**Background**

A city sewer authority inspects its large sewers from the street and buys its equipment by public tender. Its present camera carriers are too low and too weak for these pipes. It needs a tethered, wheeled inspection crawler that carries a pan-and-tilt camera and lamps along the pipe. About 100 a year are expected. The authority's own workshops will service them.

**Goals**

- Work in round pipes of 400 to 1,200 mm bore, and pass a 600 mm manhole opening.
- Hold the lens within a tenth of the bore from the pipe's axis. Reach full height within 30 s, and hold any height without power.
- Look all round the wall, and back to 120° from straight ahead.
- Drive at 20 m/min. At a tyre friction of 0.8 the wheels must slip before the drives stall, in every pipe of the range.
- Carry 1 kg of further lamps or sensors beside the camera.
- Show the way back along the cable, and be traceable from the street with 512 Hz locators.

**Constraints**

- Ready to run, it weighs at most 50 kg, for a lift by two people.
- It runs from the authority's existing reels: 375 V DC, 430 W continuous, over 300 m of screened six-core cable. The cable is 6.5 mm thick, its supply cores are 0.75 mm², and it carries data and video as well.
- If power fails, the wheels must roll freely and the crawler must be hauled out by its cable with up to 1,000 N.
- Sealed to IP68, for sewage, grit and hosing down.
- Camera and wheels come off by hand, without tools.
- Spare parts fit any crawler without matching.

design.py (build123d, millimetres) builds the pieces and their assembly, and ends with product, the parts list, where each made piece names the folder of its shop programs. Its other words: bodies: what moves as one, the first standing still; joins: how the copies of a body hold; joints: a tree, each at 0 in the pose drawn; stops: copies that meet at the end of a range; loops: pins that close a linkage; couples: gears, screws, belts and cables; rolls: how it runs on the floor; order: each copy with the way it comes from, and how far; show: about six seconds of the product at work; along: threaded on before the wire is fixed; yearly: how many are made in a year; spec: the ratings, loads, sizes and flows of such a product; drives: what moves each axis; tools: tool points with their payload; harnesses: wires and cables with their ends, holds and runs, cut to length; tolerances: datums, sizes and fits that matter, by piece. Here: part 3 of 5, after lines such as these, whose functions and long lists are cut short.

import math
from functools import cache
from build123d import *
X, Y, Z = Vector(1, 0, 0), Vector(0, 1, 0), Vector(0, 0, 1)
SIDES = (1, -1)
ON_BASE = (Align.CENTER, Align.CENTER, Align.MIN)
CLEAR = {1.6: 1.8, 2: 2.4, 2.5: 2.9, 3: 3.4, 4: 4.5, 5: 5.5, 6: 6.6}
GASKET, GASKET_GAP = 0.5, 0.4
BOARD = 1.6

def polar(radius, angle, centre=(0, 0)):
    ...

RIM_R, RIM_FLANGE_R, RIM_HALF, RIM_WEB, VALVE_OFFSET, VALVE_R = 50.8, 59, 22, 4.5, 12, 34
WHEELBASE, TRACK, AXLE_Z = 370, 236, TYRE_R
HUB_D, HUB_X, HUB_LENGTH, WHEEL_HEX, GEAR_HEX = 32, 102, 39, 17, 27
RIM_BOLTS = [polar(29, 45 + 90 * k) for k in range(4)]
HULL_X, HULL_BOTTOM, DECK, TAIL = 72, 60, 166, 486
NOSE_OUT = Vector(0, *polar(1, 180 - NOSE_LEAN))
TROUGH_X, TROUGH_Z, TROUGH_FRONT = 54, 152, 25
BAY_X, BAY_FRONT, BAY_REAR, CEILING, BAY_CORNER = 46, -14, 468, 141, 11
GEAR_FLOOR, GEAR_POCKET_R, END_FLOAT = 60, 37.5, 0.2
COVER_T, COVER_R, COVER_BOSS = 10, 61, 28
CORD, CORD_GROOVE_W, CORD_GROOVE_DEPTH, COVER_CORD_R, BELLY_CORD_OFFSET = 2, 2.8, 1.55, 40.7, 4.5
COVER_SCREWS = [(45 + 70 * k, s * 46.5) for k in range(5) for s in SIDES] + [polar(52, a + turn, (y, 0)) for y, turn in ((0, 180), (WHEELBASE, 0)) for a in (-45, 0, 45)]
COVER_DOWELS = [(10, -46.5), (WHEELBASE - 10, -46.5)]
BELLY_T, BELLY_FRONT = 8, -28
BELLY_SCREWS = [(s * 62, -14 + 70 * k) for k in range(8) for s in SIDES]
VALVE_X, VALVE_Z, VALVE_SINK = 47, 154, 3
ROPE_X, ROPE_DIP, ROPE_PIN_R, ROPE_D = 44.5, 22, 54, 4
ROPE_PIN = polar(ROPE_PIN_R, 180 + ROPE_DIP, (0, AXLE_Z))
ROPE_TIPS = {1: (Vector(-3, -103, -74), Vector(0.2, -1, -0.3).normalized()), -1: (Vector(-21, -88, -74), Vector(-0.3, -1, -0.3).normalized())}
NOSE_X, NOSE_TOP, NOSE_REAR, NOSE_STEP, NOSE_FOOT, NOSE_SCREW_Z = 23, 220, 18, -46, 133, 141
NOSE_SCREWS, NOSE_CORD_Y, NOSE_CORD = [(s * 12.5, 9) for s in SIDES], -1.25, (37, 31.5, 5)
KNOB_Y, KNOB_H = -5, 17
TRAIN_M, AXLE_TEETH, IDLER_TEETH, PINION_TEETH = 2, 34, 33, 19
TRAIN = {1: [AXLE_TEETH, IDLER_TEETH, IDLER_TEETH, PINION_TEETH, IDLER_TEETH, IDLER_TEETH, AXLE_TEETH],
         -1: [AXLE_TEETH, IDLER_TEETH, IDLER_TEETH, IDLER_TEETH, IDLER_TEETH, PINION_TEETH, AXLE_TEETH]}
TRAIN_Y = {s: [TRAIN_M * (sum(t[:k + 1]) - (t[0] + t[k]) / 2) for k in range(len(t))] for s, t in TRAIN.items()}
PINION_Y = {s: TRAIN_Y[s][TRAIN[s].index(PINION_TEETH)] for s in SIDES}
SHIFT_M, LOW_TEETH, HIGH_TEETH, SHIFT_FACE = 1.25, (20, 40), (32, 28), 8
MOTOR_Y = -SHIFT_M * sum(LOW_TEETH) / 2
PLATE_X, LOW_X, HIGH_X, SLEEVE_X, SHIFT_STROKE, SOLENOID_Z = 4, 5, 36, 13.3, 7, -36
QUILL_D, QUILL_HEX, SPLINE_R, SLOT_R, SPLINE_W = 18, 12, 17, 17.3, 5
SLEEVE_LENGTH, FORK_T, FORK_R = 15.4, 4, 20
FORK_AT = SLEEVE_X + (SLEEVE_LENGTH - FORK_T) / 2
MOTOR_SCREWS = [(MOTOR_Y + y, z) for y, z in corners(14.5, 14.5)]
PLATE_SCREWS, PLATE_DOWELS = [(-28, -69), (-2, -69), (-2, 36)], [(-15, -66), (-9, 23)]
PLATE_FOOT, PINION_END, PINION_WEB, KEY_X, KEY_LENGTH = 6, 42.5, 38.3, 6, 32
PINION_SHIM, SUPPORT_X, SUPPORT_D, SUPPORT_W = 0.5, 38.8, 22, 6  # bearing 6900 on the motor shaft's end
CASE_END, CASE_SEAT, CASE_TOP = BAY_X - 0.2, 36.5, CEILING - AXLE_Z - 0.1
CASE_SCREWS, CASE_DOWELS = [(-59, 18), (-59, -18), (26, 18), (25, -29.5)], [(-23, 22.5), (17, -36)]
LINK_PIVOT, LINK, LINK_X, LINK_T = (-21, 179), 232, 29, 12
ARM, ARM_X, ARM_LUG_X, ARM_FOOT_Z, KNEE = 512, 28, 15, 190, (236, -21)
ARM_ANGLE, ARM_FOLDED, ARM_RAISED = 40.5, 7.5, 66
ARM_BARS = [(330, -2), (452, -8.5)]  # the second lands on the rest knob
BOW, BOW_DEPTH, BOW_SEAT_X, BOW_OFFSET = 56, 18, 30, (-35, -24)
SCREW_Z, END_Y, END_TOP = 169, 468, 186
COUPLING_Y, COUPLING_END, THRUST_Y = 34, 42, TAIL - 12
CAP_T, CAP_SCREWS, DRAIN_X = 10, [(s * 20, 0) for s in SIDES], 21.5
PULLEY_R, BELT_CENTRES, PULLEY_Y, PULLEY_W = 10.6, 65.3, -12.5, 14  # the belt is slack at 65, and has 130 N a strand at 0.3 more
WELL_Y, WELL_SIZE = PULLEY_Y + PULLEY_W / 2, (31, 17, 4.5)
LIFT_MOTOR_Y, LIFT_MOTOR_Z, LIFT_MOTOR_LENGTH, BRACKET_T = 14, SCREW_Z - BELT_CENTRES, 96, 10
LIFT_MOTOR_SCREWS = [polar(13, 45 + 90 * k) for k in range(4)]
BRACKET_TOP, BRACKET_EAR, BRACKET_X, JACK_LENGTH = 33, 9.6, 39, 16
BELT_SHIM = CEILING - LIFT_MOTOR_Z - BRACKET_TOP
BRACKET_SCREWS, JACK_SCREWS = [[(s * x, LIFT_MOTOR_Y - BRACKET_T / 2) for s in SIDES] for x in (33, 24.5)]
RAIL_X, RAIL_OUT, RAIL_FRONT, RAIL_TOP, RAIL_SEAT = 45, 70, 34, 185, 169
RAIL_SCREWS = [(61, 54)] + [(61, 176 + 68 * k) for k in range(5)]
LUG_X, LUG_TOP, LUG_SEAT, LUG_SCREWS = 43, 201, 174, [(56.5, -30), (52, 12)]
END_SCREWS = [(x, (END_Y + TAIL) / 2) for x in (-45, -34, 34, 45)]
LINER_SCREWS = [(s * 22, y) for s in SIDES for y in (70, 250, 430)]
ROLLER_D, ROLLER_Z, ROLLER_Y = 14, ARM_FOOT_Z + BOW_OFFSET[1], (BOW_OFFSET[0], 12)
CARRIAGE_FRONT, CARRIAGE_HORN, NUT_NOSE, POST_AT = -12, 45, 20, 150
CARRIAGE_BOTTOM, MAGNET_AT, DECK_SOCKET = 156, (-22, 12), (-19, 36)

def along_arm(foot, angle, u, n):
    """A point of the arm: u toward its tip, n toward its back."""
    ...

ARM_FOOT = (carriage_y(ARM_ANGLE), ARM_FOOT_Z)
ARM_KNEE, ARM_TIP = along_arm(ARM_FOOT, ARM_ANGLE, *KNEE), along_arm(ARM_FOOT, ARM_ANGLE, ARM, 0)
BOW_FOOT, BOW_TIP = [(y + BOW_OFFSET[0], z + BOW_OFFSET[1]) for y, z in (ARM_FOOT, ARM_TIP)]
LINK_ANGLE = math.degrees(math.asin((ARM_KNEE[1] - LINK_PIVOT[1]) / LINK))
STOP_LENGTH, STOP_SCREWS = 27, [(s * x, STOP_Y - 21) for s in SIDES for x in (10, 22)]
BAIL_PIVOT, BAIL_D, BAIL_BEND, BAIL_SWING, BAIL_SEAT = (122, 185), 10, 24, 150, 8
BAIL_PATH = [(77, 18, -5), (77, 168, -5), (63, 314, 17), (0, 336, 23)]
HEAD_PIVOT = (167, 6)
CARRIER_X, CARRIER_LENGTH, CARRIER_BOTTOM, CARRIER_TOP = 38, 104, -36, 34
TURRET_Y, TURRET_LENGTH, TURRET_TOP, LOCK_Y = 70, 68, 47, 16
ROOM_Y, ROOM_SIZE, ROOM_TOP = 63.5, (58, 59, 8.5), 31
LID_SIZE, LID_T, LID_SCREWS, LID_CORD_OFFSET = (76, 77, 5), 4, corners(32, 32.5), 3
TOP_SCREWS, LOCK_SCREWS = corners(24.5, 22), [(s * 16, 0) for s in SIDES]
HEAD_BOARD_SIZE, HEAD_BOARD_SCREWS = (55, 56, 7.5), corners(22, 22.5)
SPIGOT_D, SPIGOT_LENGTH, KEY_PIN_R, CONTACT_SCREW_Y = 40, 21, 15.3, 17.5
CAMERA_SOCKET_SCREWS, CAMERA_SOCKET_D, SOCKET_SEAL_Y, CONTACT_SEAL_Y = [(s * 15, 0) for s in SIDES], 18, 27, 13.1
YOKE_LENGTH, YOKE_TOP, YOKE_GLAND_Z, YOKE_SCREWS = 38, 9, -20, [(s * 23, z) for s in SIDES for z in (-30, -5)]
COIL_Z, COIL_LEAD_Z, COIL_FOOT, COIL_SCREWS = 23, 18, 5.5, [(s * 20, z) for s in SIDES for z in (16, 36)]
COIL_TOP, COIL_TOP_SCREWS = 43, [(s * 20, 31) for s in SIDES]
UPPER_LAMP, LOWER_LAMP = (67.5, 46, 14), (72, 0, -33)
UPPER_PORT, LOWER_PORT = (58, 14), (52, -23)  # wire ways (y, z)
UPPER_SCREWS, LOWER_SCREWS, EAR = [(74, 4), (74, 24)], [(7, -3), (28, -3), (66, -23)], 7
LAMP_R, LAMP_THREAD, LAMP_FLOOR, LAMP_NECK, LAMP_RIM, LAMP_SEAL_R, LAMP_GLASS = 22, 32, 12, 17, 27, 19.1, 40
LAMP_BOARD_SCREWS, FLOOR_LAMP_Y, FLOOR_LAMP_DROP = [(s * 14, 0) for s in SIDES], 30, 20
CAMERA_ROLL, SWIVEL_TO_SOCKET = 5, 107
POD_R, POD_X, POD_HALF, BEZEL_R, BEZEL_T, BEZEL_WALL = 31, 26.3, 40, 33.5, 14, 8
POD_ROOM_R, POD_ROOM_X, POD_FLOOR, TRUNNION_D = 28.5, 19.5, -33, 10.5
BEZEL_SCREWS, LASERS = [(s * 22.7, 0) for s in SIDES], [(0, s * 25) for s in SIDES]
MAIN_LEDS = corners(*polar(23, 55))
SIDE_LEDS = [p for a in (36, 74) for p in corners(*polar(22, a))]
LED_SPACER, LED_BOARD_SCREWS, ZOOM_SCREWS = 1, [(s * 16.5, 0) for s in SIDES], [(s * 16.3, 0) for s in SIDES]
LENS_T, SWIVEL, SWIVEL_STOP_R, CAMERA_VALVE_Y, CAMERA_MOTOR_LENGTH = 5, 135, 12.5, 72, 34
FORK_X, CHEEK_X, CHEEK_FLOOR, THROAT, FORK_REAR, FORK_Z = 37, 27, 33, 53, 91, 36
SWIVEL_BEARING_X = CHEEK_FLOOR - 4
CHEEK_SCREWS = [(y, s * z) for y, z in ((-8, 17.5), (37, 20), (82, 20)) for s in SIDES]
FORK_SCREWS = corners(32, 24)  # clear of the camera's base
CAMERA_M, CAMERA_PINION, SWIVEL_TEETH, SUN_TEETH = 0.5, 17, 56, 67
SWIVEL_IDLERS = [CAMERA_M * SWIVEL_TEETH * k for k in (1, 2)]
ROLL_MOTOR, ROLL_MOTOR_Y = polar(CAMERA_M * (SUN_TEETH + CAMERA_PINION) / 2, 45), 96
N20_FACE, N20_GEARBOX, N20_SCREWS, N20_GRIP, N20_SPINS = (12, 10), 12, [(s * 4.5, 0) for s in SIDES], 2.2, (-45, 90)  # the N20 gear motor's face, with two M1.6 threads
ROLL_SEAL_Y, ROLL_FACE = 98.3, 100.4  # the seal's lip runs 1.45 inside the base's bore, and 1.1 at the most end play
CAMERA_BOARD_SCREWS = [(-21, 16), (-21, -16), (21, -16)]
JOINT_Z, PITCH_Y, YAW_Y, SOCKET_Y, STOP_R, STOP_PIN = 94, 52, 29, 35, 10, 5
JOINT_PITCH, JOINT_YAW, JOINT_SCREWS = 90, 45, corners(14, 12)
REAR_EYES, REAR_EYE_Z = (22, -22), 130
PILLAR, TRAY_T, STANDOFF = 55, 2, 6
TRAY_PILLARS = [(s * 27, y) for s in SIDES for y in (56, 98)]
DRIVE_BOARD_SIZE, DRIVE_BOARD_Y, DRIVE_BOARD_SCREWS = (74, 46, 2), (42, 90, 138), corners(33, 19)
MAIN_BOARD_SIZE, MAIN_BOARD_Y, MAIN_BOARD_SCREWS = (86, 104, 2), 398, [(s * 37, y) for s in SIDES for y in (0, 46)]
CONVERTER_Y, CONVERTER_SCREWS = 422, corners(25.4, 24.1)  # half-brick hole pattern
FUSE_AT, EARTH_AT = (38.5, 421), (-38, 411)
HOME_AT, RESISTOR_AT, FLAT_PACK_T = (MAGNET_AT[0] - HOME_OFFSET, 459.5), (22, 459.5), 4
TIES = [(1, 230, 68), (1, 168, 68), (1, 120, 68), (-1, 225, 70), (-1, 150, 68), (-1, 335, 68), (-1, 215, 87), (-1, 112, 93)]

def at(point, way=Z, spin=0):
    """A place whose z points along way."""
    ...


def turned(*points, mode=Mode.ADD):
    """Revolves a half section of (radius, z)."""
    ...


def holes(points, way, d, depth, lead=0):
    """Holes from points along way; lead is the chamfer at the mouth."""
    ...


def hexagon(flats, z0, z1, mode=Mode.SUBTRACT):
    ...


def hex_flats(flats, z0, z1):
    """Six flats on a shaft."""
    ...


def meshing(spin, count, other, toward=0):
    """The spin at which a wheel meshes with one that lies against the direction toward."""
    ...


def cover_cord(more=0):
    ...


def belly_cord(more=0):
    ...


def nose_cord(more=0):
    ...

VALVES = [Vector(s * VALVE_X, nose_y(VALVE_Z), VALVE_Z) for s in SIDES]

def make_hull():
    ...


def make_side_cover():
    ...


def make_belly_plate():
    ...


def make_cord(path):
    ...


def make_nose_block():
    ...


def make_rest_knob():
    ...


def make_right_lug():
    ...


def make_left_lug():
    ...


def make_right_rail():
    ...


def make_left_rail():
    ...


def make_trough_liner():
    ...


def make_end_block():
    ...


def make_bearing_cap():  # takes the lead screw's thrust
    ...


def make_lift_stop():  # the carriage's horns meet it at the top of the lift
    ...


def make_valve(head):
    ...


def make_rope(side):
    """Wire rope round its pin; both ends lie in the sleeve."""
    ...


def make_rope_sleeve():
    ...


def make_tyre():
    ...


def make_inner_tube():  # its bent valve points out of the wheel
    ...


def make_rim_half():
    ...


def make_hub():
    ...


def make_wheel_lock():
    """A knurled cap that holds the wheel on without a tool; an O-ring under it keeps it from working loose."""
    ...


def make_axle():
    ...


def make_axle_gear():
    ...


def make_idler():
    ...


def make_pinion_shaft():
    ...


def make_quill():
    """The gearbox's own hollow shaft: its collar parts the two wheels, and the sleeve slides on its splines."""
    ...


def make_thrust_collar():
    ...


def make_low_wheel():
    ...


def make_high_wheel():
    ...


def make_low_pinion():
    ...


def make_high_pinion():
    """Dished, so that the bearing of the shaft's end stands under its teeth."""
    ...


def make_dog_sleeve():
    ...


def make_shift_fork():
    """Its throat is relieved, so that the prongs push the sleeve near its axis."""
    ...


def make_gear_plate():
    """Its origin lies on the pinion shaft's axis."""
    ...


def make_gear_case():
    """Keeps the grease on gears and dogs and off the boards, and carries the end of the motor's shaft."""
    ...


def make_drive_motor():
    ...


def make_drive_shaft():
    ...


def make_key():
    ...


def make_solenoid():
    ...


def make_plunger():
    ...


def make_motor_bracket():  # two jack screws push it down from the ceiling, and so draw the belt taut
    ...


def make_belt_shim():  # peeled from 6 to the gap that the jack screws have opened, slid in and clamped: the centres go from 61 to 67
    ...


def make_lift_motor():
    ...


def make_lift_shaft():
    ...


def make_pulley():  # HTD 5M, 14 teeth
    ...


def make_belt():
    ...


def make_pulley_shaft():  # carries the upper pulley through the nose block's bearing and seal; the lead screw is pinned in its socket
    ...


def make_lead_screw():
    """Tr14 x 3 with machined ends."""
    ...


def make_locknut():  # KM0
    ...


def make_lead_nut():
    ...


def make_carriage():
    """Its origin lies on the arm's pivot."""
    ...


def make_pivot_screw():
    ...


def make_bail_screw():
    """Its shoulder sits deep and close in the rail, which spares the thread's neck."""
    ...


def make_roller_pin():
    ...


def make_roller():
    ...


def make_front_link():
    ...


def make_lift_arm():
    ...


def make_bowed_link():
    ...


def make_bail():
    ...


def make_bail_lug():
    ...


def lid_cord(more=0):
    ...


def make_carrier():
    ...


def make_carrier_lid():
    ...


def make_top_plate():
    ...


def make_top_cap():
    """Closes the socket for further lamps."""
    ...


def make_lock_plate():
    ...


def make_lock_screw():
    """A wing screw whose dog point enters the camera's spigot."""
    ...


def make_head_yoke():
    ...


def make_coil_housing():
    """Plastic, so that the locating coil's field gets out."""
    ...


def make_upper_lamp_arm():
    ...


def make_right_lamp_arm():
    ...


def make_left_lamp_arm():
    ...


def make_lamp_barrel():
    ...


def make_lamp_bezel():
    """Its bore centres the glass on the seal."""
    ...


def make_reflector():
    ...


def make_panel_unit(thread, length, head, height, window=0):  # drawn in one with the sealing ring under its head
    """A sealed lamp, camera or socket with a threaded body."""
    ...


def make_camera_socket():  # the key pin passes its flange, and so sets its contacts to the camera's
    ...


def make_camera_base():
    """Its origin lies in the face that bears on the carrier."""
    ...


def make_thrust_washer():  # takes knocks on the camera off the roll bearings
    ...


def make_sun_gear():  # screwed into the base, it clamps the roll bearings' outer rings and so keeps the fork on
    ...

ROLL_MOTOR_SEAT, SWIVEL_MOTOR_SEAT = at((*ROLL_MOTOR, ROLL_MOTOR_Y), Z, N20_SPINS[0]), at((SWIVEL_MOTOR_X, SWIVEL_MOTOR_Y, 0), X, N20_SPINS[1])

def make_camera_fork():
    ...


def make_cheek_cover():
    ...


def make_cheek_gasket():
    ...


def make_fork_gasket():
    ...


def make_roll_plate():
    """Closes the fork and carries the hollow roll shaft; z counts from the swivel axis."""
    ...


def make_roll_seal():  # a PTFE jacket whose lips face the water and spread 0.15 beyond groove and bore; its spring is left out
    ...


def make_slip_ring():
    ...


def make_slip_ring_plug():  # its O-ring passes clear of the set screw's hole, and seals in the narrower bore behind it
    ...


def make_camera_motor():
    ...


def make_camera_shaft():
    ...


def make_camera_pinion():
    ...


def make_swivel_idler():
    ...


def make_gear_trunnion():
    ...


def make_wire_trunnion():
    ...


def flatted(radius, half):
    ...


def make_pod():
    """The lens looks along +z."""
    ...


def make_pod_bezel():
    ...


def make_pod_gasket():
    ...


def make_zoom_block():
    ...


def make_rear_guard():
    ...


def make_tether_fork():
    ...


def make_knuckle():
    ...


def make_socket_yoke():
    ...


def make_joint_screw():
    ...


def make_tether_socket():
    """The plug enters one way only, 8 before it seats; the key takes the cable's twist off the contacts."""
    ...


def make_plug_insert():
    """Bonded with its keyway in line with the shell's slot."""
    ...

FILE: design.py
# ---------------------------------------------------------------- boards

def make_board_tray():
    with BuildPart() as tray:
        with BuildSketch():
            with Locations((0, DRIVE_BOARD_Y[1])):
                RectangleRounded(78, 146, 3)
        extrude(amount=TRAY_T)
        holes(TRAY_PILLARS, Z, CLEAR[3], TRAY_T)
        holes([(x, middle + y) for middle in DRIVE_BOARD_Y for x, y in DRIVE_BOARD_SCREWS], Z, 4.2, TRAY_T)
    return tray.part


def plain_board(size, screws, d, middle=0):
    with BuildPart() as board:
        with BuildSketch():
            RectangleRounded(*size)
        extrude(amount=BOARD)
        holes(screws, Z, d, BOARD)
        if middle:
            holes([middle], Z, 9, BOARD)
    return board.part


def make_main_board():
    return plain_board(MAIN_BOARD_SIZE, MAIN_BOARD_SCREWS, 3.2)


def make_drive_board():
    return plain_board(DRIVE_BOARD_SIZE, DRIVE_BOARD_SCREWS, 3.2)


def make_head_board():
    return plain_board(HEAD_BOARD_SIZE, HEAD_BOARD_SCREWS, 2.7, (0, TURRET_Y - ROOM_Y))


def make_camera_board():
    with BuildPart() as board:
        add(plain_board((55, 45, 4.5), [(x, -y) for x, y in CAMERA_BOARD_SCREWS], 2.2, (0, 0)))
        with BuildSketch():
            with Locations((ROLL_MOTOR[0] + 6.7, -ROLL_MOTOR[1] - 6.7)):
                RectangleRounded(30, 30, 9)
        extrude(amount=BOARD, mode=Mode.SUBTRACT)
    return board.part


def led_ring(thickness):
    with BuildPart() as ring:
        extrude(flatted(POD_ROOM_R - 0.3, POD_ROOM_X - 0.3), thickness)
        fillet(ring.edges().filter_by(Axis.Z), 4.5)
        holes([(0, 0)], Z, 20, thickness)
        holes(LED_BOARD_SCREWS, Z, 2.2, thickness)
    return ring.part


def make_led_board():
    return led_ring(BOARD)


def make_led_spacer():
    """Insulates the LED board's tracks, pads and solder from the steel bezel."""
    with BuildPart() as spacer:
        add(led_ring(LED_SPACER))
        with BuildSketch():
            Circle(13)
            with Locations(*MAIN_LEDS):
                Circle(3)
            for places, width in ((SIDE_LEDS, 3.8), (LASERS, 5.6)):
                for x, y in places:
                    SlotCenterPoint((1.2 * x, 1.2 * y), (x, y), width)
        extrude(amount=LED_SPACER, mode=Mode.SUBTRACT)
    return spacer.part


def make_lamp_board():
    with BuildPart() as board:
        Cylinder(17.2, BOARD, align=ON_BASE)
        holes(LAMP_BOARD_SCREWS, Z, 2.2, BOARD)
    return board.part


def make_fuse_holder():
    with BuildPart() as holder:
        Box(10, 25, 12, align=ON_BASE)
        holes([(0, 0)], Z, CLEAR[3], 2)
        holes([(0, 0, 2)], Z, 5.8, 10)
    return holder.part


def make_flat_pack(length, width):
    """A unit that one screw holds to the hull."""
    with BuildPart() as pack:
        Box(length, width, FLAT_PACK_T, align=ON_BASE)
        holes([(0, 0)], Z, CLEAR[3], FLAT_PACK_T)
    return pack.part


def make_deck_socket():  # M12 A-coded, screwed in from within
    with BuildPart() as socket:
        turned((0, -4), (10, -4), (10, 0), (8, 0), (8, 15), (6, 15), (6, 6), (0, 6))
        hex_flats(18, -4, -1)
    return socket.part


def make_head_plug():  # M12 A-coded
    with BuildPart() as plug:
        turned((0, -9), (6, -9), (6, 0), (7.5, 0), (7.5, 10), (6.5, 11), (6.5, 25), (4, 34), (0, 34))
    return plug.part


def make_converter():
    with BuildPart() as converter:
        with BuildSketch():
            RectangleRounded(61, 58, 2)
        extrude(amount=12)
        with Locations(*[(0, s * 16, 12) for s in SIDES]):
            Box(18, 9, 8, align=ON_BASE)
        holes(CONVERTER_SCREWS, Z, CLEAR[3], 12)
    return converter.part


# ---------------------------------------------------------------- standard parts

SOCKET_KEY = {1.6: 1.5, 2: 1.5, 2.5: 2, 3: 2.5, 4: 3, 5: 4, 6: 5}


@cache
def make_screw(name):
    standard, size = name.split()
    d, length = map(float, size[1:].split("x"))
    r, key = d / 2, SOCKET_KEY[d]
    tip = [(0, -length), (0.76 * r, -length), (r, 0.12 * d - length)]
    with BuildPart() as screw:
        if standard == "ISO4762":
            head = {1.6: 3, 2: 3.8, 2.5: 4.5, 3: 5.5, 4: 7, 5: 8.5, 6: 10}[d] / 2
            turned(*tip, (r, 0), (head, 0), (head, 0.9 * d), (head - 0.08 * d, d), (0, d))
            hexagon(key, 0.45 * d, d)
        elif standard == "ISO7380":
            head = {2.5: 4.7, 3: 5.7, 4: 7.6, 5: 9.5, 6: 10.5}[d] / 2
            turned(*tip, (r, 0), (head, 0), (head, 0.08 * d), (0.9 * head, 0.22 * d), (0.68 * head, 0.43 * d), (0.42 * head, 0.55 * d), (0, 0.55 * d))
            hexagon(0.6 * d, 0.2 * d, d)
        elif standard == "ISO10642":
            turned(*tip, (r, -0.62 * d), (1.12 * d, 0), (0, 0))
            hexagon(0.62 * d, -0.44 * d, 0)
        else:
            turned(*tip, (r, 0), (0, 0))
            hexagon(r, -r, 0)
    return screw.part


@cache
def make_ring(bore, outside, width):
    with BuildPart() as ring:
        turned((bore / 2, 0), (outside / 2, 0), (outside / 2, width), (bore / 2, width))
    return ring.part


@cache
def make_pin(d, length):
    with BuildPart() as pin:
        Cylinder(d / 2, length, align=ON_BASE)
        chamfer(pin.edges().filter_by(GeomType.CIRCLE), d / 10)
    return pin.part


@cache
def make_flanged_bush(length, flange=1, bore=10):
    r = bore / 2
    with BuildPart() as bush:
        turned((r, -length), (r + 1, -length), (r + 1, 0), (r + 4, 0), (r + 4, flange), (r, flange))
    return bush.part


@cache
def make_o_ring(bore, cord):
    with BuildPart() as ring:
        Torus((bore + cord) / 2, cord / 2)
    return ring.part


@cache
def make_lip_seal(bore, outside):
    r, big = bore / 2, outside / 2
    with BuildPart() as seal:
        turned((big - 1.5, 0), (big, 0), (big, 7), (r + 0.5, 7), (r + 0.8, 4), (r - 0.15, 2), (r + 0.8, 1), (r + 2, 1), (r + 2, 5.5), (big - 1.5, 5.5))
    return seal.part


def make_twin_lip_seal(bore, outside):  # one lip faces the gas and one the water; their springs are left out
    r, big = bore / 2, outside / 2
    half = [(r - 0.15, 2), (r + 0.8, 1), (r + 2, 1), (r + 2, 3), (big - 1.5, 3), (big - 1.5, 0), (big, 0)]
    with BuildPart() as seal:
        turned((r + 0.6, 3.5), *half, *[(x, 7 - z) for x, z in half[::-1]])
    return seal.part


@cache
def make_circlip(groove, outside, thickness, mouth):
    with BuildPart() as clip:
        turned((groove / 2, 0), (outside / 2, 0), (outside / 2, thickness), (groove / 2, thickness))
        Box(outside, mouth, thickness, align=(Align.MIN, Align.CENTER, Align.MIN), mode=Mode.SUBTRACT)
    return clip.part


@cache
def make_gland():  # drawn in one with its sealing ring and insert
    with BuildPart() as gland:
        turned((0, -8), (6, -8), (6, 5.5), (8.4, 5.5), (8.4, 16), (6, 22), (0, 22))
        hexagon(15, 0, 3.5, Mode.ADD)
        holes([(0, 0, -8)], Z, 7, 18)
        holes([(0, 0, -8)], Z, 5.2, 30)
    return gland.part


@cache
def make_pillar(length, stud):
    with BuildPart() as pillar:
        hexagon(5.5, 0, length, Mode.ADD)
        Cylinder(1.5, stud, align=(Align.CENTER, Align.CENTER, Align.MAX))
        holes([(0, 0, length)], -Z, 3, 8)
    return pillar.part


def make_tie_mount():
    with BuildPart() as mount:
        Box(12.5, 12.5, 1, align=ON_BASE)
        Box(7, 5, 3.2, align=ON_BASE)
        with Locations((0, 0, 1)):
            Box(3, 5, 1.2, align=ON_BASE, mode=Mode.SUBTRACT)
    return mount.part


def make_standoff():
    with BuildPart() as standoff:
        turned((1.5, 0), (2.1, 0), (2.1, STANDOFF), (1.5, STANDOFF))
    return standoff.part


# ---------------------------------------------------------------- places

FLIP = Rot(180, 0, 0)


def up(z):
    return Pos(0, 0, z)


def on_side(s, x, y, z=AXLE_Z, spin=0):
    return at((s * x, y, z), s * X, spin)


def rising(x, point, angle):
    """The place of a link that rises forward at that angle."""
    return Plane((x, *point), x_dir=(0, *polar(1, 180 - angle)), z_dir=-X).location


def train_spins(s):
    train, first = TRAIN[s], TRAIN[s].index(PINION_TEETH)
    spins = {first: 0}
    for way, end in ((1, len(train)), (-1, -1)):
        for k in range(first + way, end, way):
            spins[k] = meshing(spins[k - way], train[k - way], train[k], 0 if way == s else 180)
    return [spins[k] for k in range(len(train))]


GEARS = [(count, on_side(s, 0, y, spin=spin)) for s in SIDES for count, y, spin in zip(TRAIN[s], TRAIN_Y[s], train_spins(s))]
WHEELS, IDLERS = [[place for count, place in GEARS if count == kind] for kind in (AXLE_TEETH, IDLER_TEETH)]
UNITS = [Pos(0, PINION_Y[s], AXLE_Z) * Rot(0, 0, 90 - 90 * s) for s in SIDES]
SHAFTS = [unit * at((0, 0, 0), X) for unit in UNITS]
MOTORS, SOLENOIDS = [shaft * Pos(MOTOR_Y, 0) for shaft in SHAFTS], [shaft * Pos(0, SOLENOID_Z) for shaft in SHAFTS]
COVERS = [on_side(s, HULL_X, WHEELBASE / 2) for s in SIDES]
BELLY = up(HULL_BOTTOM) * Rot(0, 180, 0)
SCREW, LIFT_MOTOR = at((0, 0, SCREW_Z), Y), at((0, LIFT_MOTOR_Y, LIFT_MOTOR_Z), -Y)
PULLEYS = [at((0, PULLEY_Y, z), Y) for z in (SCREW_Z, LIFT_MOTOR_Z)]
ROLLERS = [on_side(s, BOW_SEAT_X, ARM_FOOT[0] + y, ROLLER_Z) for s in SIDES for y in ROLLER_Y]
PIVOTS = [on_side(s, x, *point) for x, point in ((ARM_LUG_X, ARM_FOOT), (ARM_X, ARM_KNEE), (ARM_LUG_X, ARM_TIP), (BOW_SEAT_X, BOW_TIP)) for s in SIDES]
HEAD = Pos(0, ARM_TIP[0] - HEAD_PIVOT[0], ARM_TIP[1] - HEAD_PIVOT[1])
LAMPS = [HEAD * at((s * x, y, z), -Y) for x, y, z in (UPPER_LAMP, LOWER_LAMP) for s in SIDES]
FLOOR_LAMPS = [HEAD * at((s * LOWER_LAMP[0], FLOOR_LAMP_Y, LOWER_LAMP[2] - FLOOR_LAMP_DROP), -Z) for s in SIDES]
HEAD_BOARD, LID = HEAD * Pos(0, ROOM_Y, ROOM_TOP - 3) * Rot(0, 180, 0), HEAD * Pos(0, ROOM_Y, CARRIER_BOTTOM) * FLIP
COIL = HEAD * at((0, CARRIER_LENGTH, COIL_Z), Y)
ON_COIL = [HEAD * Pos(x, CARRIER_LENGTH + y, COIL_TOP) for x, y in COIL_TOP_SCREWS]
SOCKET = HEAD * at((0, 0, 0), Y)
CAMERA = HEAD * Pos(0, -SWIVEL_TO_SOCKET) * Rot(0, CAMERA_ROLL, 0)
ROLL, POD = CAMERA * at((0, 0, 0), Y), CAMERA * at((0, 0, 0), -Y)
CHEEKS = [CAMERA * at((0, 0, 0), s * X, 90 - 90 * s) for s in SIDES]
CAMERA_MOTORS = [ROLL * ROLL_MOTOR_SEAT, CAMERA * SWIVEL_MOTOR_SEAT]
CAMERA_SHAFTS = [motor * Rot(0, 0, meshing(0, count, CAMERA_PINION, toward) - spin) for motor, count, toward, spin in zip(CAMERA_MOTORS, (SUN_TEETH, SWIVEL_TEETH), (45, 0), N20_SPINS)]
CAMERA_BOARD, LED_BOARD = ROLL * up(FORK_REAR + GASKET_GAP - 3) * FLIP, POD * up(POD_HALF - BEZEL_WALL - LED_SPACER - BOARD)
CAMERA_TIES = [CHEEKS[1] * Pos(45, 0, CHEEK_FLOOR - 3), POD * at((0, 16, 0), Y, 90)]
TRAY_Z = CEILING - PILLAR
DRIVE_BOARDS = [Pos(0, y, TRAY_Z - STANDOFF) * Rot(0, 180, 0) for y in DRIVE_BOARD_Y]
MAIN_BOARD, CONVERTER = Pos(0, MAIN_BOARD_Y, TRAY_Z) * Rot(0, 180, 0), Pos(0, CONVERTER_Y, CEILING) * FLIP
FUSE, EARTH = Pos(*FUSE_AT, CEILING) * FLIP, Pos(*EARTH_AT, CEILING) * FLIP
HOME, RESISTOR, DECK_PLUG = Pos(*HOME_AT, CEILING) * FLIP, Pos(*RESISTOR_AT, CEILING) * FLIP, Pos(*DECK_SOCKET, CEILING + 15)
JOINT = Pos(0, TAIL, JOINT_Z)
KNUCKLE = JOINT * Pos(0, PITCH_Y)
YOKE = KNUCKLE * Pos(0, YAW_Y)
JOINT_PIVOTS = [KNUCKLE * on_side(s, 19.7, 0, 0) for s in SIDES] + [YOKE * at((0, 0, s * 18), s * Z) for s in SIDES]
PLUG, GUARD = YOKE * at((0, SOCKET_Y, 0), Y), YOKE * Pos(0, SOCKET_Y + 88)
CORD_Z = CORD_GROOVE_DEPTH - CORD / 2


def copies(piece, places, *then):
    """The piece at each place, moved on in that place's own frame."""
    return [math.prod(then, start=place) * piece for place in places]


if __name__ == "__main__":
    assembly = Compound(children=[
        make_hull(),  # Hull-1
        *copies(make_side_cover(), COVERS),  # Side cover
        *copies(make_cord(cover_cord), COVERS, up(CORD_Z)),  # Cover seal
        *copies(make_screw("ISO10642 M4x16"), [c * Pos(y - WHEELBASE / 2, z, COVER_T) for c in COVERS for y, z in COVER_SCREWS]),  # Cover screw
        *copies(make_pin(6, 12), [on_side(s, HULL_X - 7.5, y, AXLE_Z + z) for s in SIDES for y, z in COVER_DOWELS]),  # Cover dowel
        BELLY * make_belly_plate(),  # Belly plate-1
        BELLY * up(CORD_Z) * make_cord(belly_cord),  # Belly seal-1
        *copies(make_screw("ISO10642 M5x16"), [BELLY * Pos(x, y, BELLY_T) for x, y in BELLY_SCREWS]),  # Belly screw
        make_nose_block(),  # Nose block-1
        up(TROUGH_Z + CORD_Z) * make_cord(nose_cord),  # Well seal-1
        *copies(make_screw("ISO10642 M4x20"), [at((x, y, CEILING), -Z) for x, y in NOSE_SCREWS]),  # Nose screw
        at((0, NOSE_STEP - 9, NOSE_SCREW_Z), -Y) * make_screw("ISO4762 M4x16"),  # Apron screw-1
        Pos(0, KNOB_Y, NOSE_TOP) * make_rest_knob(),  # Rest knob-1
        make_right_lug(),  # Right lug-1
        make_left_lug(),  # Left lug-1
        *copies(make_screw("ISO4762 M4x16"), [Pos(s * x, y, LUG_SEAT) for s in SIDES for x, y in LUG_SCREWS]),  # Lug screw
        make_right_rail(),  # Right rail-1
        make_left_rail(),  # Left rail-1
        *copies(make_screw("ISO4762 M4x10"), [Pos(s * x, y, RAIL_SEAT) for s in SIDES for x, y in RAIL_SCREWS]),  # Rail screw
        up(TROUGH_Z) * make_trough_liner(),  # Trough liner-1
        *copies(make_screw("ISO7380 M3x6"), [Pos(x, y, TROUGH_Z + 1.5) for x, y in LINER_SCREWS]),  # Liner screw
        make_end_block(),  # End block-1
        *copies(make_screw("ISO4762 M5x35"), [Pos(x, y, END_TOP - 8) for x, y in END_SCREWS]),  # End block screw
        SCREW * up(TAIL) * make_bearing_cap(),  # Bearing cap-1
        *copies(make_screw("ISO4762 M5x20"), [SCREW * Pos(x, y, TAIL + CAP_T) for x, y in CAP_SCREWS]),  # Bearing cap screw
        up(TROUGH_Z) * make_lift_stop(),  # Lift stop-1
        *copies(make_screw("ISO4762 M4x10"), [Pos(x, y, TROUGH_Z + 4) for x, y in STOP_SCREWS]),  # Lift stop screw
        at(VALVES[0], NOSE_OUT) * up(-VALVE_SINK) * make_valve(18),  # Fill valve-1
        at(VALVES[1], NOSE_OUT) * up(-VALVE_SINK) * make_valve(14),  # Relief valve-1
        *copies(make_pin(8, 40), [on_side(s, HULL_X - 40.5, *ROPE_PIN) for s in SIDES]),  # Rope pin
        Pos(ROPE_X, *ROPE_PIN) * make_rope(1),  # Right rope-1
        Pos(-ROPE_X, *ROPE_PIN) * make_rope(-1),  # Left rope-1
        *copies(make_rope_sleeve(), [Pos(s * ROPE_X, *ROPE_PIN) * Plane(tip, x_dir=way.cross(Z), z_dir=way).location for s, (tip, way) in ROPE_TIPS.items()]),  # Rope sleeve

        *copies(make_tyre(), WHEELS, up(TRACK / 2)),  # Tyre
        *copies(make_inner_tube(), WHEELS, up(TRACK / 2)),  # Inner tube
        *copies(make_rim_half(), [w * up(TRACK / 2) * turn for w in WHEELS for turn in (Location(), FLIP)]),  # Rim half
        *copies(make_hub(), WHEELS, up(HUB_X)),  # Hub
        *copies(make_screw("ISO7380 M6x16"), [w * Pos(x, y, TRACK / 2 + RIM_WEB) for w in WHEELS for x, y in RIM_BOLTS]),  # Rim screw
        *copies(make_o_ring(12, 1.2), WHEELS, up(HUB_X + HUB_LENGTH - 0.5)),  # Wheel lock ring
        *copies(make_wheel_lock(), WHEELS, up(HUB_X + HUB_LENGTH)),  # Wheel lock
        *copies(make_axle(), WHEELS, up(GEAR_FLOOR)),  # Axle
        *copies(make_axle_gear(), WHEELS, up(GEAR_FLOOR + 2)),  # Axle gear

        *copies(make_ring(27.1, 42, 12), WHEELS, up(GEAR_FLOOR - 12)),  # Axle bearing
        *copies(make_ring(20, 27, 12), WHEELS, up(GEAR_FLOOR - 12)),  # Axle bearing ring
        *copies(make_ring(32.1, 47, 12), WHEELS, up(HULL_X + END_FLOAT)),  # Cover bearing
        *copies(make_ring(25, 32, 12), WHEELS, up(HULL_X + END_FLOAT)),  # Cover bearing ring
        *copies(make_lip_seal(20, 35), [w * up(HULL_X + x) * turn for w in WHEELS for x, turn in ((COVER_BOSS - 14, Location()), (COVER_BOSS, FLIP))]),  # Axle seal
        *copies(make_idler(), IDLERS, up(GEAR_FLOOR + 0.2)),  # Idler
        *copies(make_ring(10.04, 14, 10), IDLERS, up(GEAR_FLOOR + 1)),  # Idler bush
        *copies(make_pin(10, 28), IDLERS, up(GEAR_FLOOR - 10.3)),  # Idler pin
        *copies(make_pinion_shaft(), SHAFTS),  # Pinion shaft
        *copies(make_ring(20.5, 32, 9), SHAFTS, up(GEAR_FLOOR - 9)),  # Pinion bearing
        *copies(make_ring(15, 20.4, 9), SHAFTS, up(GEAR_FLOOR - 9)),  # Pinion bearing ring
        *copies(make_quill(), SHAFTS),  # Quill
        *copies(make_thrust_collar(), SHAFTS, up(HIGH_X + SHIFT_FACE + 0.1)),  # Thrust collar
        *copies(make_low_wheel(), SHAFTS, up(LOW_X), Rot(0, 0, 180 / LOW_TEETH[1])),  # Low wheel
        *copies(make_high_wheel(), SHAFTS, up(HIGH_X + SHIFT_FACE), FLIP, Rot(0, 0, 180 / HIGH_TEETH[1])),  # High wheel
        *copies(make_ring(QUILL_D, QUILL_D + 2, SHIFT_FACE), SHAFTS, up(LOW_X)),  # Low wheel bush
        *copies(make_ring(QUILL_D, QUILL_D + 2, SHIFT_FACE), SHAFTS, up(HIGH_X)),  # High wheel bush
        *copies(make_flanged_bush(2 * PLATE_X, 0.9, QUILL_D), SHAFTS, up(PLATE_X)),  # Plate bush
        *copies(make_dog_sleeve(), SHAFTS, up(SLEEVE_X)),  # Dog sleeve
        *copies(make_gear_plate(), UNITS),  # Gear plate
        *copies(make_screw("ISO4762 M4x12"), [u * at((x, y, CEILING - AXLE_Z - PLATE_FOOT), -Z) for u in UNITS for x, y in PLATE_SCREWS]),  # Gear plate screw
        *copies(make_pin(6, 12), [u * Pos(x, y, CEILING - AXLE_Z - PLATE_FOOT) for u in UNITS for x, y in PLATE_DOWELS]),  # Plate dowel
        *copies(make_drive_motor(), MOTORS, up(-PLATE_X)),  # Drive motor
        *copies(make_drive_shaft(), MOTORS, up(-PLATE_X)),  # Drive motor shaft
        *copies(make_screw("ISO10642 M4x16"), [shaft * Pos(y, z, PLATE_X) for shaft in SHAFTS for y, z in MOTOR_SCREWS]),  # Drive motor screw
        *copies(make_key(), MOTORS, Pos(3.2, 0, KEY_X)),  # Key
        *copies(make_low_pinion(), MOTORS, up(LOW_X)),  # Low pinion
        *copies(make_high_pinion(), MOTORS, up(PINION_END), FLIP),  # High pinion
        *copies(make_ring(10.1, 13, PINION_SHIM), MOTORS, up(PINION_WEB)),  # Pinion shim
        *copies(make_ring(13.9, SUPPORT_D, SUPPORT_W), MOTORS, up(SUPPORT_X)),  # Support bearing
        *copies(make_ring(10, 13.8, SUPPORT_W), MOTORS, up(SUPPORT_X)),  # Support bearing ring
        *copies(make_gear_case(), UNITS),  # Gear case
        *copies(make_pin(4, 10), [shaft * Pos(y, z, PLATE_X - 6) for shaft in SHAFTS for y, z in CASE_DOWELS]),  # Case dowel
        *copies(make_screw("ISO4762 M4x40"), [shaft * Pos(y, z, CASE_SEAT) for shaft in SHAFTS for y, z in CASE_SCREWS]),  # Case screw
        *copies(make_solenoid(), SOLENOIDS, up(-PLATE_X)),  # Shift solenoid
        *copies(make_plunger(), SOLENOIDS, up(-PLATE_X)),  # Shift plunger
        *copies(make_shift_fork(), SOLENOIDS, up(FORK_AT)),  # Shift fork
        *copies(make_screw("ISO7380 M4x10"), SOLENOIDS, up(FORK_AT + FORK_T)),  # Shift fork screw

        LIFT_MOTOR * make_motor_bracket(),  # Motor bracket-1
        *copies(make_screw("ISO4762 M4x20"), [at((x, y, CEILING - BELT_SHIM - BRACKET_EAR), -Z) for x, y in BRACKET_SCREWS]),  # Bracket screw
        *copies(make_belt_shim(), [at((x, y, CEILING), -Z, 180 * (x > 0)) for x, y in BRACKET_SCREWS]),  # Belt shim
        *copies(make_screw("ISO4026 M4x16"), [at((x, y, CEILING - JACK_LENGTH), -Z) for x, y in JACK_SCREWS]),  # Jack screw
        LIFT_MOTOR * make_lift_motor(),  # Lift motor-1
        LIFT_MOTOR * make_lift_shaft(),  # Lift motor shaft-1
        *copies(make_screw("ISO10642 M3x16"), [LIFT_MOTOR * Pos(x, y, BRACKET_T) for x, y in LIFT_MOTOR_SCREWS]),  # Lift motor screw
        *copies(make_pulley(), PULLEYS),  # Pulley
        PULLEYS[1] * at((9, 0, PULLEY_W / 2), X) * make_screw("ISO4026 M3x6"),  # Pulley screw-1
        SCREW * make_pulley_shaft(),  # Pulley shaft-1
        at((-8, COUPLING_Y, SCREW_Z), X) * make_pin(3, 16),  # Coupling pin-1
        at((0, WELL_Y, SCREW_Z - BELT_CENTRES / 2), Y) * make_belt(),  # Belt-1
        SCREW * make_lead_screw(),  # Lead screw-1
        at((0, ARM_FOOT[0] + CARRIAGE_FRONT, SCREW_Z), -Y) * make_lead_nut(),  # Lead nut-1
        SCREW * up(NOSE_REAR - 13) * make_ring(13, 19, 5),  # Nose bearing-1
        SCREW * up(NOSE_REAR - 13) * make_ring(10, 12.9, 5),  # Nose bearing ring-1
        SCREW * up(NOSE_REAR - 7) * make_twin_lip_seal(12, 22),  # Nose seal-1
        SCREW * up(THRUST_Y) * make_ring(15.2, 26, 12),  # Thrust bearing-1
        SCREW * up(THRUST_Y) * make_ring(10, 15.1, 12),  # Thrust bearing ring-1
        SCREW * up(TAIL) * make_locknut(),  # Locknut-1
        Pos(0, *ARM_FOOT) * make_carriage(),  # Carriage-1
        Pos(MAGNET_AT[0], ARM_FOOT[0] + MAGNET_AT[1], CARRIAGE_BOTTOM) * make_ring(0, 10, 4),  # Home magnet-1
        *copies(make_roller_pin(), ROLLERS),  # Roller pin
        *copies(make_roller(), ROLLERS, up(14.8)),  # Roller
        rising(0, ARM_FOOT, ARM_ANGLE) * make_lift_arm(),  # Lift arm-1
        *copies(make_pin(6, 55), [on_side(1, -27.5, *along_arm(ARM_FOOT, ARM_ANGLE, u, n)) for u, n in ARM_BARS]),  # Arm bar
        *copies(make_front_link(), [rising(s * (LINK_X + LINK_T / 2), LINK_PIVOT, 180 - LINK_ANGLE) for s in SIDES]),  # Front link
        *copies(make_pin(10, 32), [on_side(s, NOSE_X - 5.5, *LINK_PIVOT) for s in SIDES]),  # Link pin
        *copies(make_screw("ISO4026 M5x6"), [rising(s * (LINK_X + LINK_T / 2), LINK_PIVOT, 180 - LINK_ANGLE) for s in SIDES], at((-11, 0, 0), -X)),  # Link set screw
        *copies(make_flanged_bush(6), [on_side(s, NOSE_X, *LINK_PIVOT) for s in SIDES]),  # Nose bush
        *copies(make_flanged_bush(6), [on_side(s, LUG_X, *LINK_PIVOT) for s in SIDES], FLIP),  # Lug bush
        on_side(-1, LINK_X, *polar(POST_AT, LINK_ANGLE, LINK_PIVOT)) * FLIP * make_pillar(20, 6),  # Cable post-1
        *copies(make_bowed_link(), [rising(x, BOW_FOOT, ARM_ANGLE) for x in (BOW_SEAT_X + 1 + LINK_T, -BOW_SEAT_X - 1)]),  # Bowed link
        *copies(make_pivot_screw(), PIVOTS),  # Pivot screw
        *copies(make_bail_screw(), [on_side(s, RAIL_OUT, *BAIL_PIVOT) for s in SIDES]),  # Bail screw
        *copies(make_flanged_bush(LINK_T, 0.9), PIVOTS + ROLLERS[::2], up(1), FLIP),  # Pivot bush
        Pos(0, *BAIL_PIVOT) * make_bail(),  # Bail-1
        *copies(make_bail_lug(), [at((s * BAIL_PATH[0][0], *BAIL_PIVOT), X) for s in SIDES]),  # Bail lug

        HEAD * make_carrier(),  # Carrier-1
        HEAD * up(CARRIER_BOTTOM + CORD_Z) * make_cord(lid_cord),  # Lid seal-1
        LID * make_carrier_lid(),  # Carrier lid-1
        *copies(make_screw("ISO7380 M3x10"), [LID * Pos(x, y, LID_T) for x, y in LID_SCREWS]),  # Lid screw
        LID * up(LID_T) * make_panel_unit(5, 5, 8, VALVE_SINK, 3),  # Head valve-1
        HEAD * Pos(0, TURRET_Y, TURRET_TOP) * make_top_plate(),  # Top plate-1
        HEAD * Pos(0, TURRET_Y, TURRET_TOP + 1) * make_o_ring(31, 2.5),  # Cap seal-1
        HEAD * Pos(0, TURRET_Y, TURRET_TOP + 2) * make_top_cap(),  # Top cap-1
        HEAD * Pos(0, TURRET_Y, TURRET_TOP - 10) * make_panel_unit(12, 6, 18, 12, 11),  # Lamp socket-1
        HEAD * Pos(0, LOCK_Y, CARRIER_TOP) * make_lock_plate(),  # Lock plate-1
        HEAD * Pos(0, LOCK_Y, CARRIER_TOP + 1) * make_o_ring(8, 2.5),  # Lock seal-1
        HEAD * Pos(0, LOCK_Y, CARRIER_TOP + 2) * make_lock_screw(),  # Lock screw-1
        *copies(make_screw("ISO7380 M2.5x6"), [HEAD * Pos(x, TURRET_Y + y, TURRET_TOP + 2) for x, y in TOP_SCREWS] + [HEAD * Pos(x, LOCK_Y + y, CARRIER_TOP + 2) for x, y in LOCK_SCREWS]),  # Top screw
        SOCKET * make_camera_socket(),  # Camera socket-1
        SOCKET * up(SOCKET_SEAL_Y) * make_o_ring(15.5, 1.5),  # Socket seal-1
        *copies(make_screw("ISO10642 M2x8"), [SOCKET * Pos(x, y, SPIGOT_LENGTH) * FLIP for x, y in CAMERA_SOCKET_SCREWS]),  # Camera socket screw
        SOCKET * Pos(0, KEY_PIN_R, SPIGOT_LENGTH - 6) * make_pin(4, 16),  # Key pin-1
        HEAD * make_head_yoke(),  # Head yoke-1
        *copies(make_screw("ISO4762 M4x25"), [HEAD * at((x, CARRIER_LENGTH + 19, z), Y) for x, z in YOKE_SCREWS]),  # Yoke screw
        HEAD * at((0, CARRIER_LENGTH + 0.4, YOKE_GLAND_Z), Y) * make_o_ring(14, 1.5),  # Yoke seal-1
        *copies(make_gland(), [HEAD * at((0, CARRIER_LENGTH + YOKE_LENGTH, YOKE_GLAND_Z), Y), JOINT * at((0, 0, 0), Y)]),  # Gland
        Pos(*DECK_SOCKET, CEILING) * make_deck_socket(),  # Deck socket-1
        DECK_PLUG * make_head_plug(),  # Head plug-1
        COIL * make_coil_housing(),  # Coil housing-1
        COIL * up(0.4) * make_o_ring(20.5, 1.5),  # Coil seal-1
        COIL * up(0.1) * make_ring(0, 17.9, 34.8),  # Locating coil-1
        *copies(make_ring(3.2, 7, 0.5), [COIL * Pos(x, COIL_Z - z, COIL_FOOT) for x, z in COIL_SCREWS] + ON_COIL),  # Coil washer
        *copies(make_screw("ISO4762 M3x12"), [COIL * Pos(x, COIL_Z - z, COIL_FOOT + 0.5) for x, z in COIL_SCREWS]),  # Coil screw
        *copies(make_screw("ISO4762 M3x40"), [p * up(0.5) for p in ON_COIL]),  # Coil top screw
        *copies(make_upper_lamp_arm(), [HEAD, HEAD * up(2 * UPPER_LAMP[2]) * Rot(0, 180, 0)]),  # Upper lamp arm
        HEAD * make_right_lamp_arm(),  # Right lamp arm-1
        HEAD * make_left_lamp_arm(),  # Left lamp arm-1
        *copies(make_screw("ISO4762 M3x12"), [HEAD * on_side(s, CARRIER_X + EAR, *p) for s in SIDES for p in UPPER_SCREWS + LOWER_SCREWS]),  # Lamp arm screw
        *copies(make_o_ring(10, 1.5), [HEAD * on_side(s, CARRIER_X + 0.4, *p) for s in SIDES for p in (UPPER_PORT, LOWER_PORT)]),  # Port seal
        *copies(make_lamp_barrel(), LAMPS),  # Lamp barrel
        *copies(make_lamp_bezel(), LAMPS),  # Lamp bezel
        *copies(make_ring(0, LAMP_GLASS, 3), LAMPS, up(LAMP_RIM)),  # Lamp glass
        *copies(make_o_ring(37, 1.2), [lamp * up(z - 0.35) for z in (0, LAMP_RIM) for lamp in LAMPS]),  # Lamp seal
        *copies(make_lamp_board(), LAMPS, up(LAMP_FLOOR)),  # Lamp board
        *copies(make_screw("ISO4762 M2x5"), [lamp * Pos(x, y, LAMP_FLOOR + BOARD) for lamp in LAMPS for x, y in LAMP_BOARD_SCREWS]),  # Lamp board screw
        *copies(make_reflector(), LAMPS, up(LAMP_FLOOR + BOARD)),  # Reflector
        *copies(make_panel_unit(12, 5, 15.5, 7, 11), FLOOR_LAMPS),  # Floor lamp
        HEAD_BOARD * make_head_board(),  # Head board-1
        *copies(make_ring(2.7, 5, 3), [HEAD_BOARD * Pos(x, y, -3) for x, y in HEAD_BOARD_SCREWS]),  # Head board spacer
        *copies(make_screw("ISO4762 M2.5x8"), [HEAD_BOARD * Pos(x, y, BOARD) for x, y in HEAD_BOARD_SCREWS]),  # Head board screw

        SOCKET * make_camera_base(),  # Camera base-1
        SOCKET * up(5.05) * make_o_ring(37.5, 1.5),  # Spigot seal-1
        SOCKET * up(-6) * Rot(0, 0, CAMERA_ROLL) * make_sun_gear(),  # Sun gear-1
        *copies(make_ring(20, 26, 5), [SOCKET * up(z) for z in (0, 5)]),  # Roll bearing
        *copies(make_ring(17, 19.9, 5), [SOCKET * up(z) for z in (0, 5)]),  # Roll bearing ring
        SOCKET * up(10.05) * make_circlip(16.2, 19.8, 1, 2.5),  # Roll circlip-1
        SOCKET * make_slip_ring(),  # Slip ring-1
        SOCKET * make_slip_ring_plug(),  # Slip ring plug-1
        SOCKET * up(CONTACT_SEAL_Y) * make_o_ring(20, 1.2),  # Contact plug seal-1
        SOCKET * at((19.5, 0, CONTACT_SCREW_Y), X) * make_screw("ISO4026 M3x10"),  # Contact plug screw-1
        ROLL * make_roll_plate(),  # Roll plate-1
        ROLL * up(ROLL_MOTOR_Y) * make_thrust_washer(),  # Thrust washer-1
        ROLL * up(ROLL_SEAL_Y + 0.05) * make_roll_seal(),  # Roll seal-1
        ROLL * up(FORK_REAR) * make_fork_gasket(),  # Fork gasket-1
        *copies(make_screw("ISO10642 M3x10"), [ROLL * Pos(x, y, ROLL_MOTOR_Y) for x, y in FORK_SCREWS]),  # Fork screw
        CAMERA * make_camera_fork(),  # Camera fork-1
        CAMERA * at((0, CAMERA_VALVE_Y, VALVE_SINK - FORK_Z), -Z) * make_panel_unit(5, 5, 8, VALVE_SINK, 3),  # Camera valve-1
        CHEEKS[0] * Pos(-SWIVEL_STOP_R, 0, POD_X - 2.1) * make_pin(3, 8),  # Swivel stop-1
        *copies(make_cheek_gasket(), CHEEKS, up(FORK_X)),  # Cheek gasket
        *copies(make_cheek_cover(), CHEEKS, up(FORK_X + GASKET_GAP)),  # Cheek cover
        *copies(make_screw("ISO10642 M2x8"), [cheek * Pos(y, z, FORK_X + 3.5) for cheek in CHEEKS for y, z in CHEEK_SCREWS]),  # Cheek screw
        *copies(make_camera_motor(), CAMERA_MOTORS),  # Camera motor
        *copies(make_screw("ISO4762 M1.6x4"), [motor * Pos(x, y, N20_GRIP) for motor in CAMERA_MOTORS for x, y in N20_SCREWS]),  # Camera motor screw
        *copies(make_camera_shaft(), CAMERA_SHAFTS, up(-3)),  # Camera motor shaft
        *copies(make_camera_pinion(), CAMERA_SHAFTS, up(4.7)),  # Camera pinion
        *copies(make_swivel_idler(), [CHEEKS[0] * Pos(y, 0, CHEEK_FLOOR + 0.1) * Rot(0, 0, spin) for y, spin in zip(SWIVEL_IDLERS, (180 / SWIVEL_TEETH, 0))]),  # Swivel idler
        *copies(make_pin(4, 8), [CHEEKS[0] * Pos(y, 0, CHEEK_FLOOR - 4) for y in SWIVEL_IDLERS]),  # Swivel pin
        CHEEKS[0] * make_gear_trunnion(),  # Gear trunnion-1
        CHEEKS[1] * make_wire_trunnion(),  # Wire trunnion-1
        *copies(make_ring(13.7, 18, 4), CHEEKS, up(SWIVEL_BEARING_X)),  # Swivel bearing
        *copies(make_ring(12, 13.6, 4), CHEEKS, up(SWIVEL_BEARING_X)),  # Swivel bearing ring
        *copies(make_o_ring(12, 1.2), CHEEKS, up(CHEEK_X + 1.1)),  # Swivel seal
        CAMERA_BOARD * make_camera_board(),  # Camera board-1
        *copies(make_ring(2.2, 4, 3), [CAMERA_BOARD * Pos(x, -y, -3) for x, y in CAMERA_BOARD_SCREWS]),  # Camera board spacer
        *copies(make_screw("ISO4762 M2x8"), [CAMERA_BOARD * Pos(x, -y, BOARD) for x, y in CAMERA_BOARD_SCREWS]),  # Camera board screw
        POD * make_pod(),  # Pod-1
        POD * up(POD_HALF - BEZEL_T - GASKET_GAP) * make_pod_gasket(),  # Pod gasket-1
        POD * make_pod_bezel(),  # Pod bezel-1
        *copies(make_screw("ISO4762 M2.5x16"), [POD * Pos(x, y, POD_HALF - 3) for x, y in BEZEL_SCREWS]),  # Bezel screw
        POD * up(POD_HALF - 3) * make_ring(0, 29.9, 3),  # Window-1
        *copies(make_ring(0, 8.9, LENS_T), [POD * Pos(x, y, POD_HALF - LENS_T) for x, y in MAIN_LEDS]),  # Main lens
        *copies(make_ring(0, 3.9, LENS_T), [POD * Pos(x, y, POD_HALF - LENS_T) for x, y in SIDE_LEDS]),  # Side lens
        *copies(make_ring(0, 3.3, 6.8), [POD * Pos(x, y, POD_HALF - BEZEL_WALL - LED_SPACER) for x, y in LASERS]),  # Laser
        *copies(make_ring(0, 5.9, 1), [POD * Pos(x, y, POD_HALF - 1) for x, y in LASERS]),  # Laser window
        LED_BOARD * make_led_board(),  # LED board-1
        LED_BOARD * up(BOARD) * make_led_spacer(),  # LED spacer-1
        *copies(make_screw("ISO4762 M2x5"), [LED_BOARD * Pos(x, y) * FLIP for x, y in LED_BOARD_SCREWS]),  # LED board screw
        *copies(make_tie_mount(), CAMERA_TIES),  # Camera tie mount
        POD * make_zoom_block(),  # Zoom block-1
        *copies(make_screw("ISO4762 M2x5"), [POD * Pos(x, y, POD_FLOOR + 2) for x, y in ZOOM_SCREWS]),  # Zoom screw

        up(TRAY_Z - TRAY_T) * make_board_tray(),  # Board tray-1
        *copies(make_pillar(PILLAR, 6), [at((x, y, CEILING), -Z) for x, y in TRAY_PILLARS + [(x, MAIN_BOARD_Y + y) for x, y in MAIN_BOARD_SCREWS]]),  # Pillar
        *copies(make_screw("ISO7380 M3x8"), [at((x, y, TRAY_Z - TRAY_T), -Z) for x, y in TRAY_PILLARS]),  # Tray screw
        *copies(make_standoff(), [board * Pos(x, y, -STANDOFF) for board in DRIVE_BOARDS for x, y in DRIVE_BOARD_SCREWS]),  # Standoff
        *copies(make_drive_board(), DRIVE_BOARDS),  # Drive board
        *copies(make_screw("ISO7380 M3x6"), [board * Pos(x, y, BOARD) for board in DRIVE_BOARDS for x, y in DRIVE_BOARD_SCREWS]),  # Drive board screw
        MAIN_BOARD * make_main_board(),  # Main board-1
        *copies(make_screw("ISO7380 M3x6"), [MAIN_BOARD * Pos(x, y, BOARD) for x, y in MAIN_BOARD_SCREWS]),  # Main board screw
        *copies(make_tie_mount(), [at((s * BAY_X, y, z), -s * X) for s, y, z in TIES]),  # Tie mount
        CONVERTER * make_converter(),  # Converter-1
        *copies(make_screw("ISO4762 M3x18"), [CONVERTER * Pos(x, y, 12) for x, y in CONVERTER_SCREWS]),  # Converter screw
        FUSE * make_fuse_holder(),  # Fuse holder-1
        FUSE * up(2) * make_screw("ISO4762 M3x8"),  # Fuse holder screw-1
        EARTH * make_ring(4.3, 8, 0.6),  # Earth lock washer-1
        EARTH * up(1.4) * make_screw("ISO4762 M4x8"),  # Earth stud-1
        HOME * make_flat_pack(23, 11),  # Home switch-1
        RESISTOR * make_flat_pack(21, 16),  # Brake resistor-1
        *copies(make_screw("ISO4762 M3x10"), [HOME, RESISTOR], up(FLAT_PACK_T)),  # Flat pack screw

        at((REAR_EYES[0], TAIL, REAR_EYE_Z), Y) * make_panel_unit(16, 18, 22, 9, 15),  # Rear camera-1
        at((REAR_EYES[1], TAIL, REAR_EYE_Z), Y) * make_panel_unit(16, 18, 22, 9, 18),  # Rear lamp-1
        at((0, TAIL, REAR_EYE_Z), Y) * make_rear_guard(),  # Rear guard-1
        at((0, TAIL + 11, REAR_EYE_Z), Y) * make_screw("ISO10642 M5x20"),  # Guard screw-1
        JOINT * make_tether_fork(),  # Tether fork-1
        *copies(make_screw("ISO4762 M5x20"), [JOINT * at((x, 8, z), Y) for x, z in JOINT_SCREWS]),  # Tether fork screw
        KNUCKLE * make_knuckle(),  # Knuckle-1
        YOKE * make_socket_yoke(),  # Socket yoke-1
        *copies(make_joint_screw(), JOINT_PIVOTS),  # Joint screw
        *copies(make_ring(8.4, 16, 0.5), JOINT_PIVOTS, up(8.35)),  # Wave washer
        *copies(make_pin(STOP_PIN, 14), [KNUCKLE * on_side(s, 13, STOP_R, 0) for s in SIDES] + [YOKE * at((STOP_R, 0, s * 11.8), s * Z) for s in SIDES]),  # Stop pin
        PLUG * make_tether_socket(),  # Tether socket-1
        PLUG * make_plug_insert(),  # Plug insert-1
